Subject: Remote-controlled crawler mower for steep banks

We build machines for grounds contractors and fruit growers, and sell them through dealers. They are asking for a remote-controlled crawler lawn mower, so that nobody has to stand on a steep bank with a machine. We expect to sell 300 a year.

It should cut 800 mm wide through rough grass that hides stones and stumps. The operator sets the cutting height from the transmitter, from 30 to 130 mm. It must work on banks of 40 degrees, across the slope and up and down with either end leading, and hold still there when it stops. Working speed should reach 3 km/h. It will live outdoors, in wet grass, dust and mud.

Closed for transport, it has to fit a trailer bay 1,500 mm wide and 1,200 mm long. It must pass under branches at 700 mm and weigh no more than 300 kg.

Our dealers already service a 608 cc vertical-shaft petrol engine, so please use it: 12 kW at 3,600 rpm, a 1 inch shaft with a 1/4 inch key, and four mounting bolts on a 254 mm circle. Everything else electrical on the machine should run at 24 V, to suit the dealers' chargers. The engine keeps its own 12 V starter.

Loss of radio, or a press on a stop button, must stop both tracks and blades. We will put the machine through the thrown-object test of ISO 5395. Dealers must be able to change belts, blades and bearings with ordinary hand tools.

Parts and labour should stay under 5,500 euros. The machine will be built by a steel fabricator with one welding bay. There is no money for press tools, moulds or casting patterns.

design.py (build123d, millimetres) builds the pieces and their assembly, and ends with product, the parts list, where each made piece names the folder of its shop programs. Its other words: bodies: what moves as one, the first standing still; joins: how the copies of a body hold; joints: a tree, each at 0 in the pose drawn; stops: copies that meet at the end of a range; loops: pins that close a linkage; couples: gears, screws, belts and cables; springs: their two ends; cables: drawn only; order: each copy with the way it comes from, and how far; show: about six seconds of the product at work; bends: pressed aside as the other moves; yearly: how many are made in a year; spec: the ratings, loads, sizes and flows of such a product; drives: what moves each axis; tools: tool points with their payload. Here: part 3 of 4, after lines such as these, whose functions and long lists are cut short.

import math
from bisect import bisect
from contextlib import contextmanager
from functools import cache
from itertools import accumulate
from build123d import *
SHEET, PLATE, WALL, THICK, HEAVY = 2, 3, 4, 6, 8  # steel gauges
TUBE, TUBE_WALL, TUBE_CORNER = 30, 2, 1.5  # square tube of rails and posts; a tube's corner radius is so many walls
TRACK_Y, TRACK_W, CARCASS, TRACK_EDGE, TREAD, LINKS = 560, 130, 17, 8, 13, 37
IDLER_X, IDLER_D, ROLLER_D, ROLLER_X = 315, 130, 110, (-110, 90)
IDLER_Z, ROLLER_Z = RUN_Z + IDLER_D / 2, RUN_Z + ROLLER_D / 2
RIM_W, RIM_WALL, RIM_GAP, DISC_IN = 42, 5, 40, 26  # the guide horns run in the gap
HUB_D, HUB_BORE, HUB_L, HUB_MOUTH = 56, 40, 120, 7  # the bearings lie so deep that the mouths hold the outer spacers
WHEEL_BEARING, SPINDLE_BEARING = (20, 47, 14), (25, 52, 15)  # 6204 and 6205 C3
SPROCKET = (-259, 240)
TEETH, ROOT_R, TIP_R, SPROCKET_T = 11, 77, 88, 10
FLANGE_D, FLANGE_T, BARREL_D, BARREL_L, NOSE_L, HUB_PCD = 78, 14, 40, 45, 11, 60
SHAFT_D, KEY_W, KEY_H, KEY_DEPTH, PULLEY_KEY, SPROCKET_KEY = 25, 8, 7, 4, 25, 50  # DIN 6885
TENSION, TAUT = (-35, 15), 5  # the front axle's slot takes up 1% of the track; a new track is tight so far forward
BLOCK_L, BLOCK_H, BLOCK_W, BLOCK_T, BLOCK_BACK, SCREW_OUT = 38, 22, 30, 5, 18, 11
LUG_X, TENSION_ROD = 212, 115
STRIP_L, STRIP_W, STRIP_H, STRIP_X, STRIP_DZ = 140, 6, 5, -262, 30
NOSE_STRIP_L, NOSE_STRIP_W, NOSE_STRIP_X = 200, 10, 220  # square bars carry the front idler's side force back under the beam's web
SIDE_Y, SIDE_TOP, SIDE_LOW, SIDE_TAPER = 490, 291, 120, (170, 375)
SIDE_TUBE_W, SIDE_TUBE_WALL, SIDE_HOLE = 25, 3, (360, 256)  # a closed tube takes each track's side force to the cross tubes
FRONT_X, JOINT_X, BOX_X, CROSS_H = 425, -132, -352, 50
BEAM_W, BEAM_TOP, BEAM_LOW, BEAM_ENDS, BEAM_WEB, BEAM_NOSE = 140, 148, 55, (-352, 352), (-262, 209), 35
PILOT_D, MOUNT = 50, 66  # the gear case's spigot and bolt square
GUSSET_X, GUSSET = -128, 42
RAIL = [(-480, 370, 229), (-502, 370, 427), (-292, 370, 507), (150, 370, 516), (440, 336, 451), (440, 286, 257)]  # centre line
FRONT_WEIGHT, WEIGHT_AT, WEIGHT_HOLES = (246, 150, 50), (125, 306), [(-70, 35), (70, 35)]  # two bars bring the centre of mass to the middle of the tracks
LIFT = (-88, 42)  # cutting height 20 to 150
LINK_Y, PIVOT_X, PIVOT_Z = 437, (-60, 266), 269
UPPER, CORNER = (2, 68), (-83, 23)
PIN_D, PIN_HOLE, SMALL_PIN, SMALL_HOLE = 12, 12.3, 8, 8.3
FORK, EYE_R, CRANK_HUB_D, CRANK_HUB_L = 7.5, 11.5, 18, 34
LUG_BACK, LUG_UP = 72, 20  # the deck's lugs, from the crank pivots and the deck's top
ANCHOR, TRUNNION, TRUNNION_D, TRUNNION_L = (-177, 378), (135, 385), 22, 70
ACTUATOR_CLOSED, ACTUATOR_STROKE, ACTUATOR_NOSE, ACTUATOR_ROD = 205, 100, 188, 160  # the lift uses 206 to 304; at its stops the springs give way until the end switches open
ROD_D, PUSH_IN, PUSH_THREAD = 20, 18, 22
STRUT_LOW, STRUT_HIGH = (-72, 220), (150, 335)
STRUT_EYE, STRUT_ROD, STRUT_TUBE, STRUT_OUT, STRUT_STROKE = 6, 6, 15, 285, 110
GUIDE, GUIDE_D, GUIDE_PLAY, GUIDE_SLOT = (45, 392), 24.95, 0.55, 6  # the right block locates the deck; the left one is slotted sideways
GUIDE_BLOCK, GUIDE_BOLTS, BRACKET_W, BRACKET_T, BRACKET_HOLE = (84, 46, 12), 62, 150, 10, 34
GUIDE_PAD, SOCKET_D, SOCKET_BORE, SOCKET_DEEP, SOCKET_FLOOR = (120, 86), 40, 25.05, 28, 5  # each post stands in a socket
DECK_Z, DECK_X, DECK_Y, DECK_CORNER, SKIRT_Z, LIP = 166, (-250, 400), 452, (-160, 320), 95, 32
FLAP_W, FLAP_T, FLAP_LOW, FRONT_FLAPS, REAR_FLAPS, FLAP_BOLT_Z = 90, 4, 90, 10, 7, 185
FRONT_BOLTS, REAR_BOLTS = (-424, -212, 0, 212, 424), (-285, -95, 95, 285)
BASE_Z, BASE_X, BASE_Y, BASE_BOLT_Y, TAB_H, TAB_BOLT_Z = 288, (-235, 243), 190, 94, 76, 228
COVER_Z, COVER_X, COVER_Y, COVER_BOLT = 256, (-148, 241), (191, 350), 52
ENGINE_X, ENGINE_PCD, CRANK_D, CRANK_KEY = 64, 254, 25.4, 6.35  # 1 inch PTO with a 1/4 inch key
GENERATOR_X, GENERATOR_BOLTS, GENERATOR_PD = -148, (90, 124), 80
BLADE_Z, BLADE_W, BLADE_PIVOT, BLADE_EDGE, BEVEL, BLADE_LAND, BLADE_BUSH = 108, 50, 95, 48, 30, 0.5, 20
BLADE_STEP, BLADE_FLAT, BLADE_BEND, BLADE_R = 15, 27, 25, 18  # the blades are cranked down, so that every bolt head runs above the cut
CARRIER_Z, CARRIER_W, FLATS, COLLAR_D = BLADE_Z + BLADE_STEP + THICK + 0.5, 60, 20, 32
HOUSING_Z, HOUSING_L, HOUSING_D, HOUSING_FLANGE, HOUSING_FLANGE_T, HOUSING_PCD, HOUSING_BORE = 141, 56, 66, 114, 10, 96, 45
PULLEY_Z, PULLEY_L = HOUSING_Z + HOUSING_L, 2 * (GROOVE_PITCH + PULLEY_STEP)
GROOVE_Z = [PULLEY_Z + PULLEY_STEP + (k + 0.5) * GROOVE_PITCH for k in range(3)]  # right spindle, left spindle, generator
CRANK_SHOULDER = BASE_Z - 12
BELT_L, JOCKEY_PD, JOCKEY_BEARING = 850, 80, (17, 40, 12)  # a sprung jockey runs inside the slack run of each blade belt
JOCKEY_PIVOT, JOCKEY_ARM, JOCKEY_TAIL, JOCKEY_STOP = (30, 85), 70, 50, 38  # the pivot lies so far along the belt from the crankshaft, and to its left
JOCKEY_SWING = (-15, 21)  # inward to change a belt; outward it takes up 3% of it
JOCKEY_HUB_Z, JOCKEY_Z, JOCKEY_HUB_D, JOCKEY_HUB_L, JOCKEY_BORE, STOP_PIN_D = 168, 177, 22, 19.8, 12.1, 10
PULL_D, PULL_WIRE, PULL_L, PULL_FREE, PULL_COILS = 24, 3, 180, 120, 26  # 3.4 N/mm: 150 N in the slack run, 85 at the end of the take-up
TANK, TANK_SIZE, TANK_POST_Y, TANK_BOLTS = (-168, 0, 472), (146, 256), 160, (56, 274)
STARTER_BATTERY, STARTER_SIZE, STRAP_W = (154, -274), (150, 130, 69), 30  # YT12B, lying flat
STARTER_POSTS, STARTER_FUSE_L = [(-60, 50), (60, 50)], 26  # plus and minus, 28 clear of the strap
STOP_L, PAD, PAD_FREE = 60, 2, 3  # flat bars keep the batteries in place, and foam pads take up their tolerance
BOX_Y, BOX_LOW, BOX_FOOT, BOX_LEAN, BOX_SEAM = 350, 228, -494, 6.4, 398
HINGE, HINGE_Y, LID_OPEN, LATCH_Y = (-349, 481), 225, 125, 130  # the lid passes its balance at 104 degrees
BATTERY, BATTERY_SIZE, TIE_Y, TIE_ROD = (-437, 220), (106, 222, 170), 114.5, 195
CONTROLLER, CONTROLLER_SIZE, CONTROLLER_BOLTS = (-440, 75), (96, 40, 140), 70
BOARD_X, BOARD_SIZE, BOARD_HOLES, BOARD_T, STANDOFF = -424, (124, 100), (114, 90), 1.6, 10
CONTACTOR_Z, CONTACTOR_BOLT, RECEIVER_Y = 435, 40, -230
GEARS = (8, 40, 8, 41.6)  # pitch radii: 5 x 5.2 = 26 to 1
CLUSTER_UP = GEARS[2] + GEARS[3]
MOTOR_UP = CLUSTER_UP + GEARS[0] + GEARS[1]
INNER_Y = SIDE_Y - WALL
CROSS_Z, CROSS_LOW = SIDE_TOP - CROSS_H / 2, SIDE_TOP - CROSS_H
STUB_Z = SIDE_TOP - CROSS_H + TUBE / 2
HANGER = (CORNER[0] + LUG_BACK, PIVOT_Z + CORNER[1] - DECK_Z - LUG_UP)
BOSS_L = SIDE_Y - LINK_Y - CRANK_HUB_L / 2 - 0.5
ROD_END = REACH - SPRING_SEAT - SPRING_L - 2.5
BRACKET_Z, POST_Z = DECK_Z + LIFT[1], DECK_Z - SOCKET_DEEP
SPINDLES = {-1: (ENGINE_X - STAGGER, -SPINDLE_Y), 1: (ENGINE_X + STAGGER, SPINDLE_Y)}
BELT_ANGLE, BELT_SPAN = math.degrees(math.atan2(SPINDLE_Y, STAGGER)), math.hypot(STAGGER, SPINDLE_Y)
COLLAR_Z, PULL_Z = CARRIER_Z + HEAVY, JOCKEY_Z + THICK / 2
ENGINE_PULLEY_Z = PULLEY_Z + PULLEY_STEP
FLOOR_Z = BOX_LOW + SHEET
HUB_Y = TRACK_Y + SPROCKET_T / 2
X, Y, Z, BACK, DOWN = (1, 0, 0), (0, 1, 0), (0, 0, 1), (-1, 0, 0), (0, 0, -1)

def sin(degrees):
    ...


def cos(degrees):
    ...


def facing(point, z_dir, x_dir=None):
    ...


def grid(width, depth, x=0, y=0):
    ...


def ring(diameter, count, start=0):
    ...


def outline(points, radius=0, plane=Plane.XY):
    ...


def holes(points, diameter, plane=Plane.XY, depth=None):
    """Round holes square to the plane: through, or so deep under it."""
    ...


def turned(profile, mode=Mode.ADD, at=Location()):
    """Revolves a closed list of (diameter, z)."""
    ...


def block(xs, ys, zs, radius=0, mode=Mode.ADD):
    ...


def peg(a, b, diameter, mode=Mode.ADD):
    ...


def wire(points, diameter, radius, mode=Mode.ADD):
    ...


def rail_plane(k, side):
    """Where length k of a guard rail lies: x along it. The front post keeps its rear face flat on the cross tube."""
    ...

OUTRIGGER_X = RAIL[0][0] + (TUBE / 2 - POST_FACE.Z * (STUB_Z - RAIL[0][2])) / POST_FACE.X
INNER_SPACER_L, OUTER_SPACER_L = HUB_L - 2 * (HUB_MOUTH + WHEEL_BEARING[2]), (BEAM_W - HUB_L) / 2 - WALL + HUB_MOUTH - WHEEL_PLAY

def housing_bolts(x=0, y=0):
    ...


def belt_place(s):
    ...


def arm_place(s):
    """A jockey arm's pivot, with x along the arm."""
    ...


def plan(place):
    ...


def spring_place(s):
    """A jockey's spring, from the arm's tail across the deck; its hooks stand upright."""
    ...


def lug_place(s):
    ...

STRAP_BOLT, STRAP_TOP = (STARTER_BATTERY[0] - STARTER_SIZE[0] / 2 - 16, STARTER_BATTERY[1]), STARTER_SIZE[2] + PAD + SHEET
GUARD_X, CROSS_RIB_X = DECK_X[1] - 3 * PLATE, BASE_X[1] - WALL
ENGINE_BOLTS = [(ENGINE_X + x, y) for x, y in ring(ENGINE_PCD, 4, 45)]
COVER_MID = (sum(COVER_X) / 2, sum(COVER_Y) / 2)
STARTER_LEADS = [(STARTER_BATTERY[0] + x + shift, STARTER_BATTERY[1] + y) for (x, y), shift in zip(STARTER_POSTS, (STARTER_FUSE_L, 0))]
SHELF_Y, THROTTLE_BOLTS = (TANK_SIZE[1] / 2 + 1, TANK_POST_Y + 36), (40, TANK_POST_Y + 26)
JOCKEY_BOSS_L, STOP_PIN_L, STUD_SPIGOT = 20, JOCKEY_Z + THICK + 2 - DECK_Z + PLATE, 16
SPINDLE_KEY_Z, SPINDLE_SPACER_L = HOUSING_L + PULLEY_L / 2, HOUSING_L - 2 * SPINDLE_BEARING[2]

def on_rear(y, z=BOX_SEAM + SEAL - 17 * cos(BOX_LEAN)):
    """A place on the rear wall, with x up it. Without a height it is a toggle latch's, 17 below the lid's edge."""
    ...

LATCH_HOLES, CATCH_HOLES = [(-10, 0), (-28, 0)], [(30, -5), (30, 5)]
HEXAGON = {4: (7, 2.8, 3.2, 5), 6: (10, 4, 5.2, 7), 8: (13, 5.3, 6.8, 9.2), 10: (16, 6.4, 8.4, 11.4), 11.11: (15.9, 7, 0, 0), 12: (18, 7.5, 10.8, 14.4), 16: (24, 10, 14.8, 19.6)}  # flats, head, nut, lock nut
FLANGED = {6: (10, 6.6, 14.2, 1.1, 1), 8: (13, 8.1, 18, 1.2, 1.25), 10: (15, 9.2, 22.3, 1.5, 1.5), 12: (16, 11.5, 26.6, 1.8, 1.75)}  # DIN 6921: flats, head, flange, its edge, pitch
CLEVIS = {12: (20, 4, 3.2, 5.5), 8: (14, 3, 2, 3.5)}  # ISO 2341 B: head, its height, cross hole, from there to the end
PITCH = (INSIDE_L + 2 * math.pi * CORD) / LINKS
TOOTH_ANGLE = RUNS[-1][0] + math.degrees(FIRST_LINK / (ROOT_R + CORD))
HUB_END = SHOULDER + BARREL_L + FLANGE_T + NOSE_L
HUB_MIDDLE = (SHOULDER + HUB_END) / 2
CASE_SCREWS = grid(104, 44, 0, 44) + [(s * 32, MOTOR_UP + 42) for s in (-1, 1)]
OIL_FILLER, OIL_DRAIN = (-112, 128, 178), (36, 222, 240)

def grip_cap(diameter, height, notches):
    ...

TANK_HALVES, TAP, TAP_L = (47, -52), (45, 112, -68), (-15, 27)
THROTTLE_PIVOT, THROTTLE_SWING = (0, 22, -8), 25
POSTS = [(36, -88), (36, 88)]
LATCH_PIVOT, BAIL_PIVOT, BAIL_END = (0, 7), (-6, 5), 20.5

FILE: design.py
def make_latch_base():
    with BuildPart() as part:
        block((-33, 4.2), (-5.3, 5.3), (0, 1))
        for s in (-1, 1):
            block((-4.2, 4.2), sorted((s * 4.3, s * 5.3)), (0, LATCH_PIVOT[1]))
            peg((0, s * 4.3, LATCH_PIVOT[1]), (0, s * 5.3, LATCH_PIVOT[1]), 8.4)
        peg((0, -7.2, LATCH_PIVOT[1]), (0, 7.2, LATCH_PIVOT[1]), 3)
        holes(LATCH_HOLES, 3.4)
    return part.part


def make_latch_lever():
    with BuildPart() as part:
        extrude(outline([(4.5, 12.5), (-38, 12.5), (-38, 10), (-8, 2.5), (4.5, 2.5)], 1.2, Plane.XZ), 6.5, both=True)
        block((-40, 6), (-5.5, 5.5), (0, 11.5), mode=Mode.SUBTRACT)
        block((0, 6), (-5.5, 5.5), (0, 13), mode=Mode.SUBTRACT)
        holes([LATCH_PIVOT], 3.1, Plane.XZ)
        holes([BAIL_PIVOT], 2.1, Plane.XZ)
    return part.part


def make_latch_bail():
    x, z = BAIL_PIVOT
    with BuildPart() as part:
        wire([(x, -5.5, z), (x, -9.5, z), (BAIL_END, -9.5, z), (BAIL_END, 9.5, z), (x, 9.5, z), (x, 5.5, z)], 2, 2.5)
    return part.part


def make_latch_catch():
    hook = BAIL_END - 1
    with BuildPart() as part:
        block((hook - 1.5, 36), (-9, 9), (0, 1))
        block((hook - 1.5, hook), (-5.5, 5.5), (0, 7.5))
        holes(CATCH_HOLES, 3.4)
    return part.part


# ---------------------------------------------------------------- transmitter: its switches face +x
STICK_Y = 62


def make_transmitter_back():
    with BuildPart() as part:
        for z, width, length, corner in ((0, 56, 150, 12), (14, 74, 176, 16), (30, 82, 186, 18)):
            with BuildSketch(Plane.XY.offset(z)):
                RectangleRounded(width, length, corner)
        loft(ruled=True)
    return part.part


def make_transmitter_face():
    with BuildPart() as part:
        with BuildSketch(Plane.XY.offset(30)):
            RectangleRounded(84, 188, 18)
        extrude(amount=18)
        fillet(part.edges().group_by(Axis.Z)[-1], 5)
        holes([(0, -STICK_Y), (0, STICK_Y)], 38, Plane.XY.offset(48), 5)
        block((-18, 20), (-28, 28), (46, 48), mode=Mode.SUBTRACT)
    return part.part


def make_transmitter_handle():
    with BuildPart() as part:
        wire([(-30, 76, 48), (-30, 76, 60), (-38, 114, 80), (38, 114, 80), (30, 76, 60), (30, 76, 48)], 8, 10)
    return part.part


def make_transmitter_stick():
    with BuildPart() as part:
        turned([(0, 0), (37, 0), (37, 3), (18, 7), (5, 8), (5, 14), (9, 14), (9, 25), (0, 25)])
    return part.part


def make_transmitter_switch():
    with BuildPart() as part:
        turned([(0, 0), (9, 0), (9, 2), (6, 2), (6, 7), (2.5, 7), (3.5, 16), (0, 16)])
    return part.part


def make_transmitter_knob():
    return grip_cap(15, 11, 8)


def make_transmitter_display():
    with BuildPart() as part:
        block((-17.5, 19.5), (-27.5, 27.5), (46, 47.6))
    return part.part


def make_transmitter_button():
    with BuildPart() as part:
        turned([(0, 0), (6, 0), (6, 1.2), (4, 2), (0, 2)])
    return part.part


# ---------------------------------------------------------------- parts list
STEEL, WEAR, BLACK, ZINC, YELLOW = "mild steel S235", "wear steel 450 HB", "#141416 paint", "zinc steel", "brass"
PIECES = {}


def made(names, finish=BLACK, material=STEEL, **more):
    for name in names.split(", "):
        PIECES[name] = {"folder": name.lower().replace(" ", "_"), "material": material, "finish": finish, **more}


def bought(what, parts):
    """One article as sold; each of its parts has a material, a finish, grams, and perhaps threads."""
    for name, (material, finish, grams, *threads) in parts.items():
        PIECES[name] = {"bought": what, "material": material, "finish": finish, "grams": grams} | ({"threads": threads} if threads else {})


def thread(male, d, pitch, low, high, at=(0, 0)):
    return {"male": male, "d": d, "pitch": pitch, "from": [*at, low], "to": [*at, high]}


made("Rear tube, Front tube, Tube cap, Side tube, Side plate, Side rib, End rib, Knee, Track beam, Gusset, Guide strip, Nose strip, Tension lug, Pivot boss, Strut boss, Guide bracket, Anchor stub, Anchor post, Anchor ear")
made("Outrigger, Rear post, Rear rail, Right top rail, Left top rail, Right front rail, Left front rail, Right front post, Left front post, Front plate, Front weight")
made("Box, Fan end, Vent end, Lid, Switch tray, Drain tube, Battery bar, Battery stop, Crank plate, Crank hub, Hanger, Lift bar, Trunnion ear, Strut spacer")
made("Deck, Rear skirt, Front guard, Cross rib, Deck lug, Guide pad, Guide socket, Base tab, Cover tab, Jockey boss, Jockey stop, Spring lug")
made("Engine base, Right belt cover, Left belt cover, Tank post, Right tank shelf, Left tank shelf, Starter strap, Front flap strip, Rear flap strip")
made("Wheel hub, Idler disc, Idler rim, Roller disc, Roller rim, Inner spacer, Spacer ring, Outer spacer, Spindle spacer", ZINC)
made("Jockey arm, Jockey hub, Right jockey stud, Left jockey stud", ZINC)
made("Right guide block, Left guide block", "black plastic", "acetal (POM)")
made("Motor plate", material="structural steel S355")
made("Axle bolt, Front axle, Trunnion, Push rod, Blade bush", ZINC, "steel C45")
made("Guide post", "chrome", "steel C45")
made("Sprocket hub", YELLOW, "steel C45")
made("Tension block", YELLOW, threads=[{"male": False, "d": 10, "pitch": 1.5, "from": [0, SCREW_OUT, 0], "to": [BLOCK_T, SCREW_OUT, 0]}])
made("Sprocket, Blade, Blade carrier", material=WEAR)
made("Spindle, Spindle housing, Spindle pulley, Engine pulley", "blackened steel", "steel C45")
made("Front flaps, Rear flaps", "#1b1b1d rubber", "rubber")
made("Rod spring, Jockey spring", ZINC, "spring steel")
made("Control board", "green plastic", "FR4")

BOLTS = {"Hub bolt": (8, 35), "Flange bolt": (8, 25), "Bolt M6x20": (6, 20)}
LOCKING_BOLTS = {"Cover bolt": (6, 10), "Bolt M6x12": (6, 12), "Base bolt": (8, 16), "Case bolt": (8, 20), "Bolt M10x20": (10, 20), "Tension bolt": (10, 20), "Post bolt": (10, 25), "Carrier bolt": (12, 25)}
WASHERS = {"Washer M8": (8.4, 16, 1.6), "Washer M12": (13, 24, 2.5), "Washer M16": (17, 30, 3), "Wide washer M12": (13, 37, 3), "Shaft washer": (11.5, 38, 4), "Shim": (12.1, 18, 1)}
PINS = {"Pivot pin": (PIN_D, 75), "Bar pin": (PIN_D, 55), "Hanger pin": (PIN_D, 24), "Anchor pin": (SMALL_PIN, 45), "Eye pin": (SMALL_PIN, 50), "Strut pin": (SMALL_PIN, 65)}
PIECES |= {name: {"bought": f"ISO4017 M{size}x{length}"} for name, (size, length) in BOLTS.items()}
PIECES |= {f"Lock nut M{size}": {"bought": f"ISO10511 M{size}"} for size in (4, 6, 8, 10, 12, 16)}
PIECES |= {f"Washer M{size}": {"bought": f"ISO7089 M{size}"} for size in (8, 12, 16)}
PIECES |= {"Tension rod": {"bought": f"ROD M10x{TENSION_ROD}", "finish": YELLOW}, "Tension nut": {"bought": "ISO4032 M10", "finish": YELLOW},
           "Tie rod": {"bought": f"ROD M6x{TIE_ROD}"}, "Screw M3x6": {"bought": "ISO7045 M3x6"}, "Fan screw": {"bought": "ISO7045 M4x35"}, "Vent screw": {"bought": "ISO7045 M4x12"}, "Standoff": {"bought": f"STANDOFF M3x{STANDOFF}"},
           "Hinge pin": {"bought": "ISO2338 4x50"}, "Clinch nut": {"bought": "CLINCH M3"}}
for name, (size, length) in LOCKING_BOLTS.items():
    bought(f"hex flange bolt M{size} x {length}, class 8.8, zinc plated, DIN 6921, with a thread-locking patch",
           {name: ("steel, class 8.8", ZINC, round(0.0053 * size * size * (length + 4.4 * size)), thread(True, size, FLANGED[size][4], 0, -length))})
for name in ("Hub bolt", "Tension bolt", "Lock nut M10"):
    PIECES[name]["finish"] = YELLOW
for name, (size, length) in PINS.items():
    bought(f"clevis pin ISO2341 B {size} x {length}, {CLEVIS[size][2]} mm cross hole, zinc-plated", {name: ("free-cutting steel", ZINC, round(0.0062 * size * size * (length + size)))})
for name, size, grams in (("Split pin 2", "2 x 16", 0.4), ("Split pin 3", "3.2 x 20", 1.4), ("Split pin 4", "4 x 32", 2.6)):
    bought(f"cotter pin DIN94 {size}, soft wire, zinc-plated", {name: ("mild steel", ZINC, grams)})
bought("BEARING 6204-2RS, sealed ball bearing 20 x 47 x 14", {"Wheel inner ring": ("bearing steel", "steel", 35), "Wheel outer ring": ("bearing steel", "steel", 72)})
bought("BEARING 6205-2RS C3, sealed ball bearing 25 x 52 x 15", {"Spindle inner ring": ("bearing steel", "steel", 45), "Spindle outer ring": ("bearing steel", "steel", 85)})
bought("large or penny washer ISO7093 M12, 37 x 3, zinc steel", {"Wide washer M12": ("mild steel", ZINC, 22)})
bought("shim ring DIN988 12 x 18 x 1", {"Shim": ("steel", ZINC, 1.1)})
bought("shaft end washer 11.5 x 38 x 4", {"Shaft washer": ("steel", ZINC, 32)})
bought("hexagon bolt 7/16-20 UNF x 1 1/4 inch, grade 8, with a thread-locking patch", {"Crank bolt": ("steel", ZINC, 35, thread(True, 11.11, 1.27, 0, -31.75))})
bought("castle nut DIN935 M16", {"Castle nut": ("steel", YELLOW, 38, thread(False, 16, 2, 0, 19))})
bought(f"shaft key 8 x 7 x {PULLEY_KEY} with round ends, DIN6885", {"Pulley key": ("steel C45", "steel", 10)})
bought(f"shaft key 8 x 7 x {SPROCKET_KEY} with round ends, DIN6885", {"Sprocket key": ("steel C45", "steel", 21)})
bought("square key 1/4 x 2 inch, steel C45", {"Crank key": ("steel C45", "steel", 16)})
bought("hexagon bolt M12 x 35, class 10.9, zinc flake, DIN 933", {"Blade bolt": ("steel, class 10.9", ZINC, 44, thread(True, 12, 1.75, 0, -35))})
bought("shoulder screw 12 x 20, M10, ISO 7379, 12.9", {"Jockey screw": ("alloy steel 12.9", "blackened steel", 40, thread(True, 10, 1.5, -3, -16))})
bought(f"steel idler pulley for SPA belts, {JOCKEY_PD} pitch diameter, with a sealed ball bearing of 17 bore", {"Jockey pulley": ("steel", ZINC, 220), "Jockey ring": ("bearing steel", "steel", 20)})
bought(f"rubber track belt {TRACK_W} x {PITCH:.1f} x {LINKS}, with steel cores and cords", {"Track": ("rubber", "#38383a rubber", 9500)})
bought(f"cogged V-belt XPA, 12.7 x 10, pitch length {BELT_L}", {"Spindle belt": ("rubber", "black rubber", 100)})
bought("cogged V-belt XPA, 12.7 x 10, pitch length 750", {"Generator belt": ("rubber", "black rubber", 90)})
bought("brushless motor 24 V 800 W 3000 rpm with 26:1 spur gearbox, hall sensors and spring brake", {
    "Gear case": ("aluminium", BLACK, 1700, *(thread(False, 8, 1.25, 0, -17, at) for at in grid(MOUNT, MOUNT))), "Motor housing": ("aluminium", "aluminium", 600), "Motor stator": ("steel", "copper", 2500),
    "Motor bell": ("aluminium", BLACK, 900), "Motor rotor": ("steel", "steel", 1700), "Cluster gear": ("steel", "steel", 700), "Output bearing": ("steel", "steel", 150),
    "Case screw": ("steel", YELLOW, 2), "Breather": ("PA6", "#2a86d0 plastic", 1),
    "Output shaft": ("steel", "steel", 1700, thread(True, 16, 2, HUB_END - 2, HUB_END + 25))})
bought(f"electric linear actuator 24 V, 2000 N, 5 mm/s, stroke {ACTUATOR_STROKE}, {ACTUATOR_CLOSED} closed, self-locking lead screw, with end switches", {
    "Actuator housing": ("aluminium", "aluminium", 540), "Actuator motor": ("steel", "aluminium", 330), "Actuator rod": ("stainless steel", "chrome", 290, thread(False, 12, 1.75, ROD_END, ROD_END - PUSH_IN - 3))})
bought(f"gas spring with eyes {STRUT_ROD}/{STRUT_TUBE}, stroke {STRUT_STROKE}, length {STRUT_OUT}, 200 N, for 8 mm pins", {"Strut tube": ("steel", BLACK, 76), "Strut rod": ("steel", "blackened steel", 38)})
bought("four-stroke petrol motor, mower engine 608 cc, 12 kW at 3600 rpm, vertical 1 inch shaft, 12 V starter, charging coil, pulse fuel pump and filter", {
    "Crankcase": ("aluminium", "aluminium", 16000, *(thread(False, 8, 1.25, 0, 20, at) for at in ring(ENGINE_PCD, 4, 45))),
    "Crankshaft": ("steel", "blackened steel", 11500, thread(False, 11.11, 1.27, ENGINE_PULLEY_Z + 3 - BASE_Z, ENGINE_PULLEY_Z + 35 - BASE_Z)),
    "Shroud": ("PP", "#303236 plastic", 1200), "Fan screen": ("PA6", "#1a1a1c plastic", 200), "Valve cover": ("aluminium", "aluminium", 300), "Air cleaner": ("PP", "#28292c plastic", 700),
    "Muffler": ("steel", "#1c1c1e paint", 2000), "Muffler guard": ("steel", BLACK, 135), "Starter": ("steel", BLACK, 1600), "Starter nose": ("aluminium", "aluminium", 400), "Oil filter": ("steel", BLACK, 300),
    "Solenoid": ("steel", YELLOW, 250), "Oil tubes": ("rubber", "black rubber", 250), "Oil cap": ("PA6", "#f0c419 plastic", 30), "Drain cap": ("PA6", "#f0601e plastic", 10),
    "Fuel pump": ("PA6", "#1a1a1c plastic", 90), "Fuel filter": ("PA6", "#dcdccc plastic", 15)})
bought("generator 28 V 1500 W, with regulator and SPA pulley", {"Generator": ("aluminium", BLACK, 3000), "Generator rotor": ("steel", "steel", 2200)})
bought("steel fuel tank 3 l, with cap, gauge and tap", {
    "Tank": ("steel", "#e0231c paint", 1000), "Tank cap": ("PA6", "#1a1a1c plastic", 50), "Fuel gauge": ("PA6", "#1a1a1c plastic", 30), "Fuel tap": ("zinc", ZINC, 40), "Tap lever": ("zinc", ZINC, 12)})
bought("hand throttle with friction lever", {"Throttle": ("steel", ZINC, 70), "Throttle lever": ("steel", "#1a1a1c plastic", 40)})

bought("sealed lead-acid battery 6-EVF-38, 12 V 38 Ah", {"Battery": ("ABS", "#25262a plastic", 10500, *(thread(False, 6, 1, BATTERY_SIZE[2] + 6, BATTERY_SIZE[2] - 5, at) for at in POSTS))})
bought("sealed lead-acid starter battery YT12B, 12 V 10 Ah, 210 A cranking", {"Starter battery": ("ABS", "#25262a plastic", 3700, *(thread(False, 6, 1, STARTER_SIZE[2] + 6, STARTER_SIZE[2] - 5, at) for at in STARTER_POSTS))})
bought("battery-top fuse block with 125 A and 10 A fuses, in an insulating boot", {"Starter fuse": ("PA6", "red plastic", 35)})
bought("battery-top fuse block with 200 A, 70 A and 15 A fuses", {"Fuse block": ("PA6", "red plastic", 90)})
bought("brushless motor controller 24 V 100 A, with an 80 A fuse on its plus terminal, PWM and hall inputs and brake output", {
    "Controller": ("aluminium", "aluminium", 700, *(thread(False, 6, 1, 0, 13, (s * CONTROLLER_BOLTS / 2, 0)) for s in (-1, 1))), "Drive fuse": ("PA6", "red plastic", 15)})
bought("charging socket 24 V 10 A with a sprung cap, for a 20 mm hole", {
    "Charging socket": ("PA6", "black plastic", 18, thread(True, 20, 1.5, -22, 0)), "Socket nut": ("PA6", "black plastic", 2, thread(False, 20, 1.5, 0, 5))})
bought("fan filter 80 mm", {"Vent filter": ("PA6", "black plastic", 10)})
bought("DC contactor 200 A, coil 24 V 0.4 A", {"Contactor": ("PA6", "black plastic", 400, *(thread(False, 6, 1, 0, 10, (s * CONTACTOR_BOLT, 0)) for s in (-1, 1)))})
bought("radio receiver 2.4 GHz, 6 channels, 5 V, with fail-safe", {"Receiver": ("ABS", "black plastic", 15)})
bought("stub aerial 2.4 GHz", {"Aerial": ("TPE", "black plastic", 12, thread(True, 6, 1, 0, -12))})
bought("cooling fan with brushless motor, 24 V 2.4 W, 80 x 80 x 25, 64 m3/h", {"Fan frame": ("pbt, glass-filled", "black plastic", 43.5), "Fan rotor": ("pbt, glass-filled", "black plastic", 30)})
bought("wire fan guard 80 mm", {"Fan guard": ("steel", "chrome", 16)})
bought("mushroom emergency stop switch, 2 NC 10 A, for a 22 mm hole", {
    "Stop body": ("pa6", "#f0c419 plastic", 14, thread(True, 22, 1.5, -13, -0.5)), "Stop head": ("pa6", "red plastic", 14), "Stop nut": ("pa6", "grey plastic", 4, thread(False, 22, 1.5, 0, 6)), "Stop contacts": ("pa6", "grey plastic", 28)})
bought("legend disc 60 mm for a stop button", {"Stop disc": ("ABS", "#f0c419 plastic", 3)})
bought("key switch 19 mm, 24 V 10 A, sealed to IP65", {"Key switch": ("zinc", "chrome", 45, thread(True, 19, 1, -24, 0)), "Key switch nut": ("brass", "chrome", 5, thread(False, 19, 1, 0, 4))})
bought("battery gauge 24 V, snap-in, gasketed to IP65", {"Battery gauge": ("ABS", "black plastic", 20)})
bought("foam tape 5 x 3, self-adhesive", {"Battery pad": ("foam", "black rubber", 0.2)})
bought("foam edge seal, self-adhesive", {"Lid seal": ("foam", "black rubber", 9)})
bought("cable tie 4.8 x 120, PA66", {"Motor tie": ("PA66", "black plastic", 0.9), "Loom tie": ("PA66", "black plastic", 0.8), "Lead tie": ("PA66", "black plastic", 0.4)})
bought("cable clip 19 x 19, self-adhesive", {"Rail clip": ("PA66", "black plastic", 1.2)})
bought("in-line plug and socket, two poles, keyed, 10 A", {"Lead plug": ("PA66", "white plastic", 5)})
bought("weld-on hinge leaf 50 mm, two knuckles and a stop", {"Fixed leaf": ("mild steel", BLACK, 35)})
bought("weld-on hinge leaf 50 mm, one knuckle", {"Moving leaf": ("mild steel", BLACK, 35)})
bought("over-centre latch 60 mm with spring wire bail, 500 N", {"Latch base": (ZINC, ZINC, 4.6), "Latch lever": (ZINC, ZINC, 6.6), "Latch bail": ("spring steel", ZINC, 1.9)})
bought("keeper for an over-centre latch 60 mm", {"Latch catch": (ZINC, ZINC, 3)})
bought("cable grommet 30/24, groove 2", {"Motor grommet": ("rubber", "black rubber", 4.2)})
bought("cable grommet 25/19, groove 2", {"Big grommet": ("rubber", "black rubber", 3)})
bought("cable grommet 16/12, groove 2", {"Small grommet": ("rubber", "black rubber", 1.5)})
bought("radio transmitter 2.4 GHz, two sticks, with its battery", {
    "Transmitter back": ("ABS", "#1a1a1c plastic", 380), "Transmitter face": ("ABS", "#1fb0c4 plastic", 150), "Transmitter handle": ("steel", BLACK, 50), "Transmitter stick": ("PA6", "#1a1a1c plastic", 25),
    "Transmitter switch": ("steel", "chrome", 2.5), "Transmitter knob": ("ABS", "#1a1a1c plastic", 3), "Transmitter display": ("glass", "#2c3a40 plastic", 12), "Transmitter button": ("ABS", "white plastic", 0.05)})
for name in ("Track", "Spindle belt", "Generator belt", "Motor grommet", "Big grommet", "Small grommet"):
    PIECES[name]["flexible"] = True

# ---------------------------------------------------------------- where each copy goes, and in what order
SIDES = {-1: "right", 1: "left"}
PLACES, BODIES, JOINS, JOINTS, STOPS, LOOPS, COUPLES, DRIVES, SPRINGS, BENDS, CABLES, ORDER = {}, {"frame": []}, [], [], [], [], [], [], [], [], [], []
BENCHES = [ORDER]
HINGES = [Pos(HINGE[0], s * HINGE_Y, HINGE[1]) for s in SIDES]


def copy(name, body, place, **joins):
    PLACES.setdefault(name, []).append(place)
    new = f"{name}-{len(PLACES[name])}"
    BODIES.setdefault(body, []).append(new)
    JOINS.extend([new, other, how] for how, others in joins.items() for other in ([others] if isinstance(others, str) else others))
    return new


def nth(name, s):
    return f"{name}-{1 if s < 0 else 2}"


def step(copies, way=None, travel=60):
    """The next step at the bench: way is where the copies come from, a list of moves, or how they are formed in place."""
    if isinstance(way, (str, list)):
        how = {"in_place" if isinstance(way, str) else "path": way}
    else:
        how = {"from": [round(v, 4) for v in Vector(way).normalized()], "travel": travel} if BENCHES[-1] else {}
    BENCHES[-1].append({"put": list(copies)} | how)
    return copies


def fit(name, body, place, way=None, travel=60, **joins):
    """One copy, which comes along its own z unless a way is given."""
    return step([copy(name, body, place, **joins)], way or Plane(place).z_dir, travel)[0]


def fit_all(name, body, places, way=None, travel=60, **joins):
    return step([copy(name, body, place, **joins) for place in places], way or Plane(places[0]).z_dir, travel)


@contextmanager
def group(name, way, travel):
    """What is fitted inside is built aside first."""
    BENCHES.append([])
    yield
    ORDER.append({"group": name, "steps": BENCHES.pop()})
    step(["@" + name], way, travel)


def joint(name, kind, on, at, axis, moves=None, **more):
    JOINTS.append({"name": name, "type": kind, "on": on, "moves": moves or name, "at": list(at), "axis": list(axis), **more})


def across(x, y, z, way, turn=0):
    """Local z along +y or -y, local x so many degrees up from forward."""
    return facing((x, y, z), (0, way, 0), (cos(turn), 0, sin(turn)))


def upright(x, y, z, gauge, s):
    """A plate drawn in side view, from y outward on side s."""
    return across(x, max(s * y, s * (y + gauge)), z, -1)


def lengthwise(x, y, z, way=1):
    """A plate drawn in end view, its thickness forward or back."""
    return facing((x, y, z), (way, 0, 0), (0, way, 0))


def on_wall(x, y, z, s):
    """A plate drawn in end view, standing inward from y on side s; its rear face is at x."""
    return lengthwise(x + THICK * (s > 0), s * y, z, -s)


def over(x, y, z):
    return facing((x, y, z), DOWN)


def pinned(name, body, x, y, z, way, grip, washer=None, then=()):
    """A clevis pin with its head at y, toward way; behind the grip come its washer and split pin."""
    size, length = PINS[name]
    pin = fit(name, body, across(x, y, z, way), then and [(0, way * (length + 2), 0), *then], length + 2)
    if washer:
        fit(washer, body, across(x, y - way * grip, z, -way), travel=length - grip + 2)
    fit("Split pin 3" if size == PIN_D else "Split pin 2", body, across(x, y - way * (length - CLEVIS[size][3]), z, way), "opened")
    return pin


def bearing(use, fixed, turning, place, housing, way):
    """The outer ring is pressed into its housing."""
    return step([copy(f"{use} outer ring", fixed, place, press=housing), copy(f"{use} inner ring", turning, place)], way, 25)


def weld_chassis():
    """All welds are MIG; the weldment is powder-coated as one."""
    rear = fit("Rear tube", "frame", facing((BOX_X + TUBE / 2, THICK - SIDE_Y, CROSS_Z), Z, Y))
    sides = {}
    for s in SIDES:
        out, inward = (0, s, 0), (0, -s, 0)
        motor = fit("Motor plate", "frame", upright(0, SIDE_Y - THICK, 0, THICK, s), out, weld=rear)
        plate = fit("Side plate", "frame", upright(0, INNER_Y, 0, WALL, s), out, weld=motor)
        sides[s] = rail = fit("Side tube", "frame", Pos(JOINT_X, s * (SIDE_Y - SIDE_TUBE_W / 2), CROSS_Z), Z, weld=[motor, plate])
        beam = fit("Track beam", "frame", Pos(0, s * TRACK_Y, 0), out, weld=[motor, plate])
        fit("Gusset", "frame", facing((GUSSET_X - s * WALL / 2, s * SIDE_Y, BEAM_TOP), (s, 0, 0), out), (0, s, 1), weld=[plate, beam])
        for name, x in (("Guide strip", STRIP_X), ("Nose strip", NOSE_STRIP_X)):
            fit_all(name, "frame", [across(x, s * (TRACK_Y + BEAM_W / 2), IDLER_Z + k * STRIP_DZ, s) for k in (-1, 1)], weld=beam)
        for w in (s, -s):
            fit("Tension lug", "frame", facing((LUG_X, s * TRACK_Y + w * (BEAM_W / 2 + SCREW_OUT), IDLER_Z), X, (0, 0, -w)), (0, w, 0), weld=beam)
        fit("Knee", "frame", on_wall(BOX_X + TUBE - HEAVY - 1, SIDE_Y - THICK, CROSS_LOW, s), (0, -s, -1), weld=[rear, motor])
        fit("End rib", "frame", on_wall(JOINT_X - THICK, SIDE_Y - THICK, 0, s), inward, weld=[motor, rail])
        ribs = fit_all("Side rib", "frame", [on_wall(x, INNER_Y, 0, s) for x in (GUIDE[0] - BRACKET_W / 2 - THICK, GUIDE[0] + BRACKET_W / 2)], inward, weld=[plate, rail])
        fit_all("Pivot boss", "frame", [across(x, s * (SIDE_Y - BOSS_L), PIVOT_Z, s) for x in PIVOT_X], weld=rail)
        fit("Strut boss", "frame", across(STRUT_LOW[0], s * INNER_Y, STRUT_LOW[1], -s), weld=plate)
        fit("Guide bracket", "frame", Pos(GUIDE[0], s * GUIDE[1], BRACKET_Z) * Rot(0, 0, 90 + 90 * s), inward, weld=[plate, *ribs])
        stub = fit("Anchor stub", "frame", facing((ANCHOR[0], s * (LINK_Y + TUBE / 2), STUB_Z), Z, out), inward, weld=motor)
        post = fit("Anchor post", "frame", facing((ANCHOR[0], s * LINK_Y, CROSS_LOW), X), inward, weld=stub)
        fit_all("Anchor ear", "frame", [upright(ANCHOR[0], y, ANCHOR[1], WALL, s) for y in (LINK_Y - TUBE / 2 - WALL, LINK_Y + TUBE / 2)], Z, weld=post)
    front = fit("Front tube", "frame", facing((FRONT_X - TUBE / 2, -INNER_Y, CROSS_Z), Z, Y), X, weld=list(sides.values()))
    for s in SIDES:
        fit("Tube cap", "frame", across(FRONT_X - TUBE / 2, s * INNER_Y, CROSS_Z, s), weld=front)
    with group("box", BACK, 60):
        box = fit("Box", "frame", Pos(), weld=rear)
        fit_all("Standoff", "frame", [Pos(x, y, BOX_LOW) for x, y in grid(*BOARD_HOLES, BOARD_X)], DOWN, press=box)
        fit_all("Clinch nut", "frame", [on_rear(s * LATCH_Y) * over(u, v, -SHEET) for s in SIDES for u, v in LATCH_HOLES], travel=10, press=box)
        fit_all("Fixed leaf", "frame", HINGES, X, weld=box)
        fit_all("Battery stop", "frame", [Pos(BATTERY[0] + (BATTERY_SIZE[0] + STRIP_W) / 2 + PAD, s * BATTERY[1], FLOOR_Z) * Rot(0, 0, 90) for s in SIDES], weld=box)
        for s in SIDES:
            fit("Fan end" if s < 0 else "Vent end", "frame", upright(0, BOX_Y - SHEET, 0, SHEET, s), (0, s, 0), weld=box)
    posts = []
    for s, side in SIDES.items():
        last = fit("Outrigger", "frame", Pos(OUTRIGGER_X, s * RAIL[0][1], STUB_Z), BACK, weld=rear)
        for k, (name, way) in enumerate((("Rear post", BACK), ("Rear rail", Z), (f"{side.title()} top rail", X), (f"{side.title()} front rail", X))):
            last = fit(name, "frame", Location(rail_plane(k, s)), way, weld=last)
        posts.append(fit(f"{side.title()} front post", "frame", Location(rail_plane(4, s)), DOWN, weld=[last, front]))
    fit("Front plate", "frame", lengthwise(FRONT_X - PLATE, 0, 0), BACK, weld=[*posts, front])


def fit_wheel(name, kind, carrier, x, z, s):
    """Two rims on a hub, between the cheeks of the beam. It is welded, bored and plated before its bearings go in."""
    y, out = s * TRACK_Y, (0, s, 0)
    with group(name, DOWN, 150):
        hub = fit("Wheel hub", name, across(x, y - s * HUB_L / 2, z, s))
        for w in (-1, 1):
            disc = fit(f"{kind} disc", name, across(x, y + w * (RIM_GAP / 2 + DISC_IN), z, w), weld=hub)
            rim = fit(f"{kind} rim", name, across(x, y + w * RIM_GAP / 2, z, w), weld=disc)
        with group(f"{name} spacer", out, 110):
            spacer = fit("Inner spacer", carrier, across(x, y - s * INNER_SPACER_L / 2, z, s))
            fit("Spacer ring", carrier, across(x, y - s * PLATE / 2, z, s), weld=spacer)
        for w in (-1, 1):
            bearing("Wheel", name, carrier, across(x, y + w * INNER_SPACER_L / 2, z, w), hub, (0, w, 0))
            fit("Outer spacer", carrier, across(x, y + w * (HUB_L / 2 - HUB_MOUTH), z, w))
    joint(name, "hinge", carrier, (x, y, z), Y)
    return rim


def fit_running_gear(s, side):
    y, out, slide, rims = s * TRACK_Y, (0, s, 0), f"{side} tensioner", {}
    for name, kind, x, z in (("rear idler", "Idler", -IDLER_X, IDLER_Z), ("rear roller", "Roller", ROLLER_X[0], ROLLER_Z), ("front roller", "Roller", ROLLER_X[1], ROLLER_Z)):
        rims[f"{side} {name}"] = fit_wheel(f"{side} {name}", kind, "frame", x, z, s)
        fit("Axle bolt", "frame", across(x, y + s * BEAM_W / 2, z, s), travel=180)
        fit("Washer M16", "frame", across(x, y - s * BEAM_W / 2, z, -s))
        fit("Lock nut M16", "frame", across(x, y - s * (BEAM_W / 2 + 3), z, -s))
    rims[f"{side} front idler"] = fit_wheel(f"{side} front idler", "Idler", slide, IDLER_X, IDLER_Z, s)
    axle = fit("Front axle", slide, across(IDLER_X, y - s * BEAM_W / 2, IDLER_Z, s), travel=150)
    backed_off = {}
    for w, which in ((s, "outer"), (-s, "inner")):
        wall, line, nut, heel = y + w * BEAM_W / 2, y + w * (BEAM_W / 2 + SCREW_OUT), f"{side} {which} nut", IDLER_X - BLOCK_BACK
        with group(f"{side} {which} screw", X, 50):
            fit("Tension rod", slide, facing((heel + BLOCK_T - TENSION_ROD, line, IDLER_Z), BACK))
            adjuster = fit("Lock nut M10", nut, facing((LUG_X + THICK, line, IDLER_Z), X), travel=TENSION_ROD)
            fit("Tension nut", slide, facing((heel, line, IDLER_Z), BACK), X, 20)
            fit("Tension block", slide, facing((heel, wall, IDLER_Z), (0, 0, w)), X, 10)
        fit("Tension bolt", slide, across(IDLER_X, wall + w * BLOCK_T, IDLER_Z, w))
        backed_off[nut] = -360 * TENSION[0] / 1.5
        joint(nut, "screw", slide, (LUG_X, line, IDLER_Z), X, pitch=1.5, after={slide: TAUT}, range=[-360 * TAUT / 1.5, round(360 * (heel - LUG_X - THICK - sum(HEXAGON[10][2:])) / 1.5)])
    joint(slide, "slide", "frame", (IDLER_X, y, IDLER_Z), X, range=[TENSION[0], TAUT], after=backed_off, holds_by=[adjuster, f"Tension lug-{s + 3}"])
    STOPS.append({"joint": slide, "at": TENSION[0], "between": [axle, nth("Track beam", s)]})

    drive, (x, z) = f"{side} track", SPROCKET
    case_place, shaft_place = facing((x, s * (SIDE_Y - THICK), z), out, (-s, 0, 0)), across(x, s * (SIDE_Y - THICK), z, s, TOOTH_ANGLE)
    _, _, stator, *_, rotor, cluster, shaft = step([
        *(copy(name, "frame", case_place) for name in ("Gear case", "Motor housing", "Motor stator", "Motor bell", "Output bearing", "Breather")),
        *(copy("Case screw", "frame", case_place * Pos(u, v, -24)) for u, v in CASE_SCREWS),
        copy("Motor rotor", f"{side} rotor", case_place), copy("Cluster gear", f"{side} cluster", case_place), copy("Output shaft", drive, shaft_place)], (0, -s, 0), 140)
    fit_all("Case bolt", "frame", [across(u, s * SIDE_Y, v, s) for u, v in grid(MOUNT, MOUNT, x, z)])
    fit("Sprocket key", drive, shaft_place * Pos(0, 0, HUB_MIDDLE), Plane(shaft_place).x_dir, 15)
    face = across(x, s * HUB_Y, z, s, TOOTH_ANGLE)
    with group(f"{side} sprocket", out, 110):
        fit("Sprocket hub", drive, face)
        sprocket = fit("Sprocket", drive, face * Pos(0, 0, -SPROCKET_T / 2), (0, -s, 0))
        fit_all("Hub bolt", drive, [face * Pos(u, v, FLANGE_T) for u, v in ring(HUB_PCD, 4, 45)])
        fit_all("Lock nut M8", drive, [face * over(u, v, -SPROCKET_T) for u, v in ring(HUB_PCD, 4, 45)])
    fit("Washer M16", drive, shaft_place * Pos(0, 0, HUB_END))
    fit("Castle nut", drive, shaft_place * Pos(0, 0, HUB_END + 3))
    fit("Split pin 4", drive, shaft_place * Pos(0, 0, HUB_END + 19), "opened")
    track = copy("Track", "frame", Pos(0, y, 0))
    STOPS.append({"joint": slide, "at": TAUT, "between": [rims[f"{side} front idler"], track]})
    for name, up in ((drive, 0), (f"{side} cluster", CLUSTER_UP), (f"{side} rotor", MOTOR_UP)):
        joint(name, "hinge", "frame", (x, s * (SIDE_Y - 50), z + up), Y)
    COUPLES.append({"follows": f"{side} cluster", "drive": drive, "ratio": -GEARS[3] / GEARS[2], "between": [cluster, shaft], "unit": True})
    COUPLES.append({"follows": f"{side} rotor", "drive": f"{side} cluster", "ratio": -GEARS[1] / GEARS[0], "between": [rotor, cluster], "unit": True})
    COUPLES.extend({"follows": name, "drive": drive, "between": [rim, sprocket], "belt": track} for name, rim in rims.items())
    DRIVES.append({"joint": drive, "by": [stator, rotor], "rated": 61, "peak": 150, "speed": 690, "brake": True})


def fit_front_weight():
    """Its bolts come from behind, while the deck is still out of the way."""
    y, z = WEIGHT_AT
    fit_all("Front weight", "frame", [lengthwise(FRONT_X, s * y, z) for s in SIDES])
    fit_all("Bolt M10x20", "frame", [lengthwise(FRONT_X - PLATE, s * y + u, z + v, -1) for s in SIDES for u, v in WEIGHT_HOLES])


def fit_spindle(s, side):
    name, (x, y) = f"{side} spindle", SPINDLES[s]
    foot = Pos(x, y, HOUSING_Z) * Rot(0, 0, BELT_ANGLE)
    with group(name, Z, 70):
        housing = fit("Spindle housing", "deck", Pos(x, y, HOUSING_Z))
        _, lower = bearing("Spindle", "deck", name, foot, housing, DOWN)
        fit("Spindle spacer", name, foot * Pos(0, 0, SPINDLE_BEARING[2]))
        _, upper = bearing("Spindle", "deck", name, foot * Pos(0, 0, HOUSING_L - SPINDLE_BEARING[2]), housing, Z)
        fit("Spindle", name, foot, DOWN, 110, press=[lower, upper])
    bolts = housing_bolts(x, y)
    fit_all("Flange bolt", "deck", [Pos(u, v, DECK_Z + HOUSING_FLANGE_T) for u, v in bolts])
    fit_all("Washer M8", "deck", [over(u, v, DECK_Z - PLATE) for u, v in bolts])
    fit_all("Lock nut M8", "deck", [over(u, v, DECK_Z - PLATE - 1.6) for u, v in bolts])
    fit("Pulley key", name, foot * Pos(0, 0, SPINDLE_KEY_Z), Plane(foot).x_dir, 15)
    pulley = fit("Spindle pulley", name, foot * (Pos(0, 0, HOUSING_L) if s < 0 else over(0, 0, HOUSING_L + PULLEY_L)), Z)
    fit("Shaft washer", name, foot * Pos(0, 0, HOUSING_L + PULLEY_L))
    fit("Bolt M10x20", name, foot * Pos(0, 0, HOUSING_L + PULLEY_L + 4))
    rotor = Pos(x, y, 0) * Rot(0, 0, BELT_ANGLE)
    with group(f"{side} cutter", DOWN, 40):
        fit("Blade carrier", name, rotor * Pos(0, 0, CARRIER_Z))
        for turn, which in ((0, "first"), (180, "second")):
            pivot, blade = rotor * Rot(0, 0, turn) * Pos(BLADE_PIVOT, 0, 0), f"{side} {which} blade"
            fit("Blade", blade, pivot * Pos(0, 0, BLADE_Z), DOWN)
            fit("Blade bush", name, pivot * Pos(0, 0, BLADE_Z + BLADE_STEP - 0.2), DOWN)
            fit("Blade bolt", name, pivot * over(0, 0, BLADE_Z + BLADE_STEP - 3.2))
            fit("Lock nut M12", name, pivot * Pos(0, 0, COLLAR_Z))
            joint(blade, "hinge", name, pivot.position + Vector(0, 0, BLADE_Z + BLADE_STEP), Z, slack=True)
    fit("Wide washer M12", name, over(x, y, CARRIER_Z))
    fit("Carrier bolt", name, over(x, y, CARRIER_Z - 3))
    joint(name, "hinge", "deck", (x, y, HOUSING_Z), DOWN)
    return pulley


def fit_jockey(s, side):
    """The spring draws the arm outward, and the jockey keeps the belt's slack run tight."""
    arm, name, pivot, z = f"{side} jockey arm", f"{side} jockey", arm_place(s), GROOVE_Z[s > 0]
    axis = pivot * Pos(JOCKEY_ARM, 0)
    with group(arm, Z, 40):
        plate = fit("Jockey arm", arm, pivot * Pos(0, 0, JOCKEY_Z))
        fit("Jockey hub", arm, pivot * Pos(0, 0, JOCKEY_HUB_Z), weld=plate)
        fit(f"{side.title()} jockey stud", arm, axis * Pos(0, 0, JOCKEY_Z + THICK), weld=plate)
    fit("Jockey screw", "deck", pivot * Pos(0, 0, JOCKEY_HUB_Z))
    pulley, _ = step([copy("Jockey pulley", name, axis * Pos(0, 0, z)), copy("Jockey ring", arm, axis * Pos(0, 0, z - JOCKEY_BEARING[2] / 2))], Z, 30)
    fit("Bolt M10x20", arm, axis * Pos(0, 0, z + JOCKEY_BEARING[2] / 2))
    spring = spring_place(s)
    SPRINGS.append({"copy": fit("Jockey spring", "deck", spring, Z), "from": [arm, list(spring.position)], "to": ["deck", list((spring * Pos(0, 0, PULL_L)).position)]})
    joint(arm, "hinge", "deck", (*plan(pivot), JOCKEY_Z), Z, range=list(JOCKEY_SWING), holds_by=[pulley, nth("Spindle belt", s)])
    joint(name, "hinge", arm, (*plan(axis), z), DOWN)
    BENDS.append([nth("Spindle belt", s), pulley])
    STOPS.extend({"joint": arm, "at": end, "between": [plate, nth("Jockey stop", s)]} for end in JOCKEY_SWING)
    return pulley


def fit_power_unit():
    """Engine, generator and tank on their base."""
    base = fit("Engine base", "deck", Pos(0, 0, BASE_Z))
    shelves = []
    for s, side in SIDES.items():
        post = fit("Tank post", "deck", facing((TANK[0], s * TANK_POST_Y, BASE_Z), X), Z, weld=base)
        shelves.append(fit(f"{side.title()} tank shelf", "deck", Pos(TANK[0], 0, TANK[2] - THICK) * Rot(0, 0, 90 - 90 * s), weld=post))
    mount = Pos(GENERATOR_X, 0, BASE_Z)
    step([copy("Generator", "deck", mount), copy("Generator rotor", "generator", mount)], Z)
    fit_all("Flange bolt", "deck", [mount * Pos(x, y, 8) for x, y in grid(*GENERATOR_BOLTS)])
    fit_all("Washer M8", "deck", [mount * over(x, y, -WALL) for x, y in grid(*GENERATOR_BOLTS)])
    fit_all("Lock nut M8", "deck", [mount * over(x, y, -WALL - 1.6) for x, y in grid(*GENERATOR_BOLTS)])
    engine = Pos(ENGINE_X, 0, BASE_Z)
    parts = "Crankcase, Shroud, Fan screen, Valve cover, Air cleaner, Muffler, Muffler guard, Starter, Starter nose, Oil filter, Solenoid, Oil tubes, Fuel pump, Fuel filter"
    step([*(copy(name, "deck", engine) for name in parts.split(", ")), copy("Oil cap", "deck", engine * Pos(*OIL_FILLER)), copy("Drain cap", "deck", engine * Pos(*OIL_DRAIN)),
          copy("Crankshaft", "crankshaft", engine)], Z, 100)
    fit_all("Case bolt", "deck", [over(x, y, BASE_Z - WALL) for x, y in ENGINE_BOLTS])
    fit("Crank key", "crankshaft", Pos(ENGINE_X, 0, (ENGINE_PULLEY_Z + CRANK_SHOULDER) / 2), X, 15)
    fit("Engine pulley", "crankshaft", Pos(ENGINE_X, 0, ENGINE_PULLEY_Z), DOWN, 90)
    fit("Shaft washer", "crankshaft", over(ENGINE_X, 0, ENGINE_PULLEY_Z))
    fit("Crank bolt", "crankshaft", over(ENGINE_X, 0, ENGINE_PULLEY_Z - 4))
    tank = Pos(*TANK)
    *_, cock, handle = step([copy("Tank", "deck", tank), copy("Tank cap", "deck", tank * Pos(0, 0, 53)), copy("Fuel gauge", "deck", tank * Pos(-14, -74, TANK_HALVES[0])),
                             copy("Fuel tap", "deck", tank * Pos(*TAP)), copy("Tap lever", "fuel tap", tank * Pos(*TAP))], [(0, 0, 5), (-160, 0, 0), (0, 0, 100)])
    joint("fuel tap", "hinge", "deck", tank.position + Vector(TAP), DOWN, range=[0, 90], holds_by=[handle, cock])
    fit_all("Bolt M6x12", "deck", [tank * Pos(x, y, 3) for x, y in grid(*TANK_BOLTS)])
    throttle = tank * Pos(0, THROTTLE_BOLTS[1], 0)
    lever = step([copy("Throttle lever", "throttle", throttle), copy("Throttle", "deck", throttle)], Z)
    fit_all("Bolt M6x12", "deck", [throttle * Pos(s * THROTTLE_BOLTS[0] / 2, 0, 2) for s in SIDES])
    joint("throttle", "hinge", "deck", throttle.position + Vector(THROTTLE_PIVOT), Y, range=[-THROTTLE_SWING, THROTTLE_SWING], holds_by=lever)
    joint("crankshaft", "hinge", "deck", engine.position, DOWN)
    joint("generator", "hinge", "deck", mount.position, DOWN)
    DRIVES.append({"joint": "crankshaft", "by": ["Crankcase-1", "Crankshaft-1"], "rated": 32, "peak": 36, "speed": 21600})


FORK_Y = (LINK_Y - FORK / 2 - WALL, LINK_Y + FORK / 2)  # inner faces of a pair of plates


def weld_deck():
    deck = fit("Deck", "deck", Pos(0, 0, DECK_Z))
    fit("Rear skirt", "deck", Pos(0, 0, DECK_Z), BACK, weld=deck)
    fit("Front guard", "deck", lengthwise(GUARD_X, 0, 0), DOWN, weld=deck)
    fit_all("Deck lug", "deck", [upright(x - LUG_BACK, y, DECK_Z + LUG_UP, WALL, s) for s in SIDES for x in PIVOT_X for y in FORK_Y], Z, weld=deck)
    fit("Base tab", "deck", lengthwise(BASE_X[0] + WALL, 0, DECK_Z), Z, weld=deck)
    fit("Cross rib", "deck", lengthwise(CROSS_RIB_X - HEAVY, 0, DECK_Z), Z, weld=deck)
    fit_all("Cover tab", "deck", [lengthwise(COVER_X[0] + SHEET, s * COVER_MID[1], DECK_Z) for s in SIDES], Z, weld=deck)
    stops = fit_all("Battery stop", "deck", [Pos(*STARTER_BATTERY, DECK_Z) * Pos(0, w * ((STARTER_SIZE[1] + STRIP_W) / 2 + PAD)) for w in (-1, 1)], weld=deck)
    for s in SIDES:
        pad = fit("Guide pad", "deck", Pos(GUIDE[0], s * GUIDE[1], DECK_Z - PLATE - HEAVY) * Rot(0, 0, 90 - 90 * s), DOWN, weld=deck)
        fit("Guide socket", "deck", Pos(GUIDE[0], s * GUIDE[1], POST_Z), DOWN, weld=[pad, deck])
        fit("Jockey boss", "deck", arm_place(s) * Pos(0, 0, JOCKEY_HUB_Z - JOCKEY_BOSS_L), DOWN, weld=deck)
        fit("Jockey stop", "deck", arm_place(s) * Pos(JOCKEY_STOP, 0, DECK_Z - PLATE), weld=deck)
        fit("Spring lug", "deck", lug_place(s), weld=deck)
    return stops

def fit_deck():
    stops = weld_deck()
    for end, x, w, bolts in (("Front", DECK_X[1], 1, FRONT_BOLTS), ("Rear", DECK_X[0], -1, REAR_BOLTS)):
        fit(f"{end} flaps", "deck", lengthwise(x, 0, FLAP_BOLT_Z, w))
        fit(f"{end} flap strip", "deck", lengthwise(x + w * FLAP_T, 0, FLAP_BOLT_Z, w))
        fit_all("Lock nut M6", "deck", [lengthwise(x - w * PLATE, y, FLAP_BOLT_Z, -w) for y in bolts], Z, 30)
        fit_all("Bolt M6x20", "deck", [lengthwise(x + w * (FLAP_T + PLATE), y, FLAP_BOLT_Z, w) for y in bolts])
    pulleys = {s: {f"{side} spindle": fit_spindle(s, side), f"{side} jockey": fit_jockey(s, side)} for s, side in SIDES.items()}
    with group("power unit", Z, 130):
        fit_power_unit()
    for x, w in zip(BASE_X, (-1, 1)):
        fit_all("Base bolt", "deck", [lengthwise(x, s * BASE_BOLT_Y, TAB_BOLT_Z, w) for s in SIDES])
    belts = [("Spindle belt", belt_place(s), pulleys[s]) for s in SIDES] + [("Generator belt", Pos(ENGINE_X, 0, 0) * Rot(0, 0, 180), {"generator": "Generator rotor-1"})]
    for z, (name, place, driven) in zip(GROOVE_Z, belts):
        belt = fit(name, "deck", place * Pos(0, 0, z), "wound")
        COUPLES.extend({"follows": body, "drive": "crankshaft", "between": [pulley, "Engine pulley-1"], "belt": belt} for body, pulley in driven.items())
    for w, stop in zip((-1, 1), stops):
        fit("Battery pad", "deck", across(STARTER_BATTERY[0], STARTER_BATTERY[1] + w * (STARTER_SIZE[1] / 2 + PAD), DECK_Z + STRIP_H / 2, -w), travel=10, glue=stop)
    battery = fit("Starter battery", "deck", Pos(*STARTER_BATTERY, DECK_Z), travel=80)
    middle = Pos(*STARTER_BATTERY, DECK_Z + STARTER_SIZE[2] / 2)
    for place in (Pos(0, 0, STARTER_SIZE[2] / 2), *(facing((w * STARTER_SIZE[0] / 2, 0, 0), (w, 0, 0)) for w in (-1, 1))):
        fit("Battery pad", "deck", middle * place, travel=10, glue=battery)
    fit("Starter strap", "deck", Pos(*STARTER_BATTERY, DECK_Z), [(-10, 0, 0), (0, 0, 80)])
    fit("Bolt M6x20", "deck", over(*STRAP_BOLT, DECK_Z - PLATE), travel=22)
    fit("Lock nut M6", "deck", Pos(*STRAP_BOLT, DECK_Z + SHEET), travel=20)
    plus = Pos(*STARTER_BATTERY, DECK_Z) * Pos(*STARTER_POSTS[0], STARTER_SIZE[2] + 6)
    fit("Starter fuse", "deck", plus, travel=20)
    fit("Bolt M6x12", "deck", plus * Pos(0, 0, 3), travel=20)
    for s, side in SIDES.items():
        fit(f"{side.title()} belt cover", "deck", Pos(COVER_MID[0], s * COVER_MID[1], COVER_Z) * Rot(0, 0, 90 - 90 * s), [(0, 0, TAB_H + 4), (0, s * 70, 0), (0, 0, 120)])
    for x, w in zip(COVER_X, (-1, 1)):
        fit_all("Cover bolt", "deck", [lengthwise(x, s * COVER_MID[1] + k * COVER_BOLT, TAB_BOLT_Z, w) for s in SIDES for k in (-1, 1)], travel=20)
    fit_all("Small grommet", "deck", [Pos(x, y, COVER_Z) for x, y in STARTER_LEADS], travel=10)
    fit_all("Guide post", "deck", [Pos(GUIDE[0], s * GUIDE[1], POST_Z) for s in SIDES])
    fit_all("Post bolt", "deck", [over(GUIDE[0], s * GUIDE[1], POST_Z - SOCKET_FLOOR) for s in SIDES], travel=26)


def swing(lift):
    """How far the cranks turn about y for that lift of the deck."""
    arm, link, (x, z) = math.hypot(*CORNER), math.hypot(*HANGER), (-LUG_BACK, DECK_Z + LUG_UP + lift - PIVOT_Z)
    reach = math.hypot(x, z)
    angle = math.atan2(z, x) % math.tau - math.acos((arm * arm + reach * reach - link * link) / (2 * arm * reach))
    return math.degrees(math.atan2(CORNER[1], CORNER[0]) - angle)


def travel_of(fixed, carried):
    """Stroke between a point of the frame and one of the bar, over the whole lift."""
    moves = [Vector(*UPPER).rotate(Axis.Z, -swing(lift)) - Vector(*UPPER) for lift in LIFT]
    short, long = ((Vector(*carried) + move - Vector(*fixed)).length - math.dist(fixed, carried) for move in moves)
    return [math.floor(10 * short) / 10, math.ceil(10 * long) / 10]


def aimed(a, b, y):
    """Local z from a to b in side view, local x upward."""
    way = Vector(b[0] - a[0], 0, b[1] - a[1])
    return facing((a[0], y, a[1]), way, (-way.Z, 0, way.X))
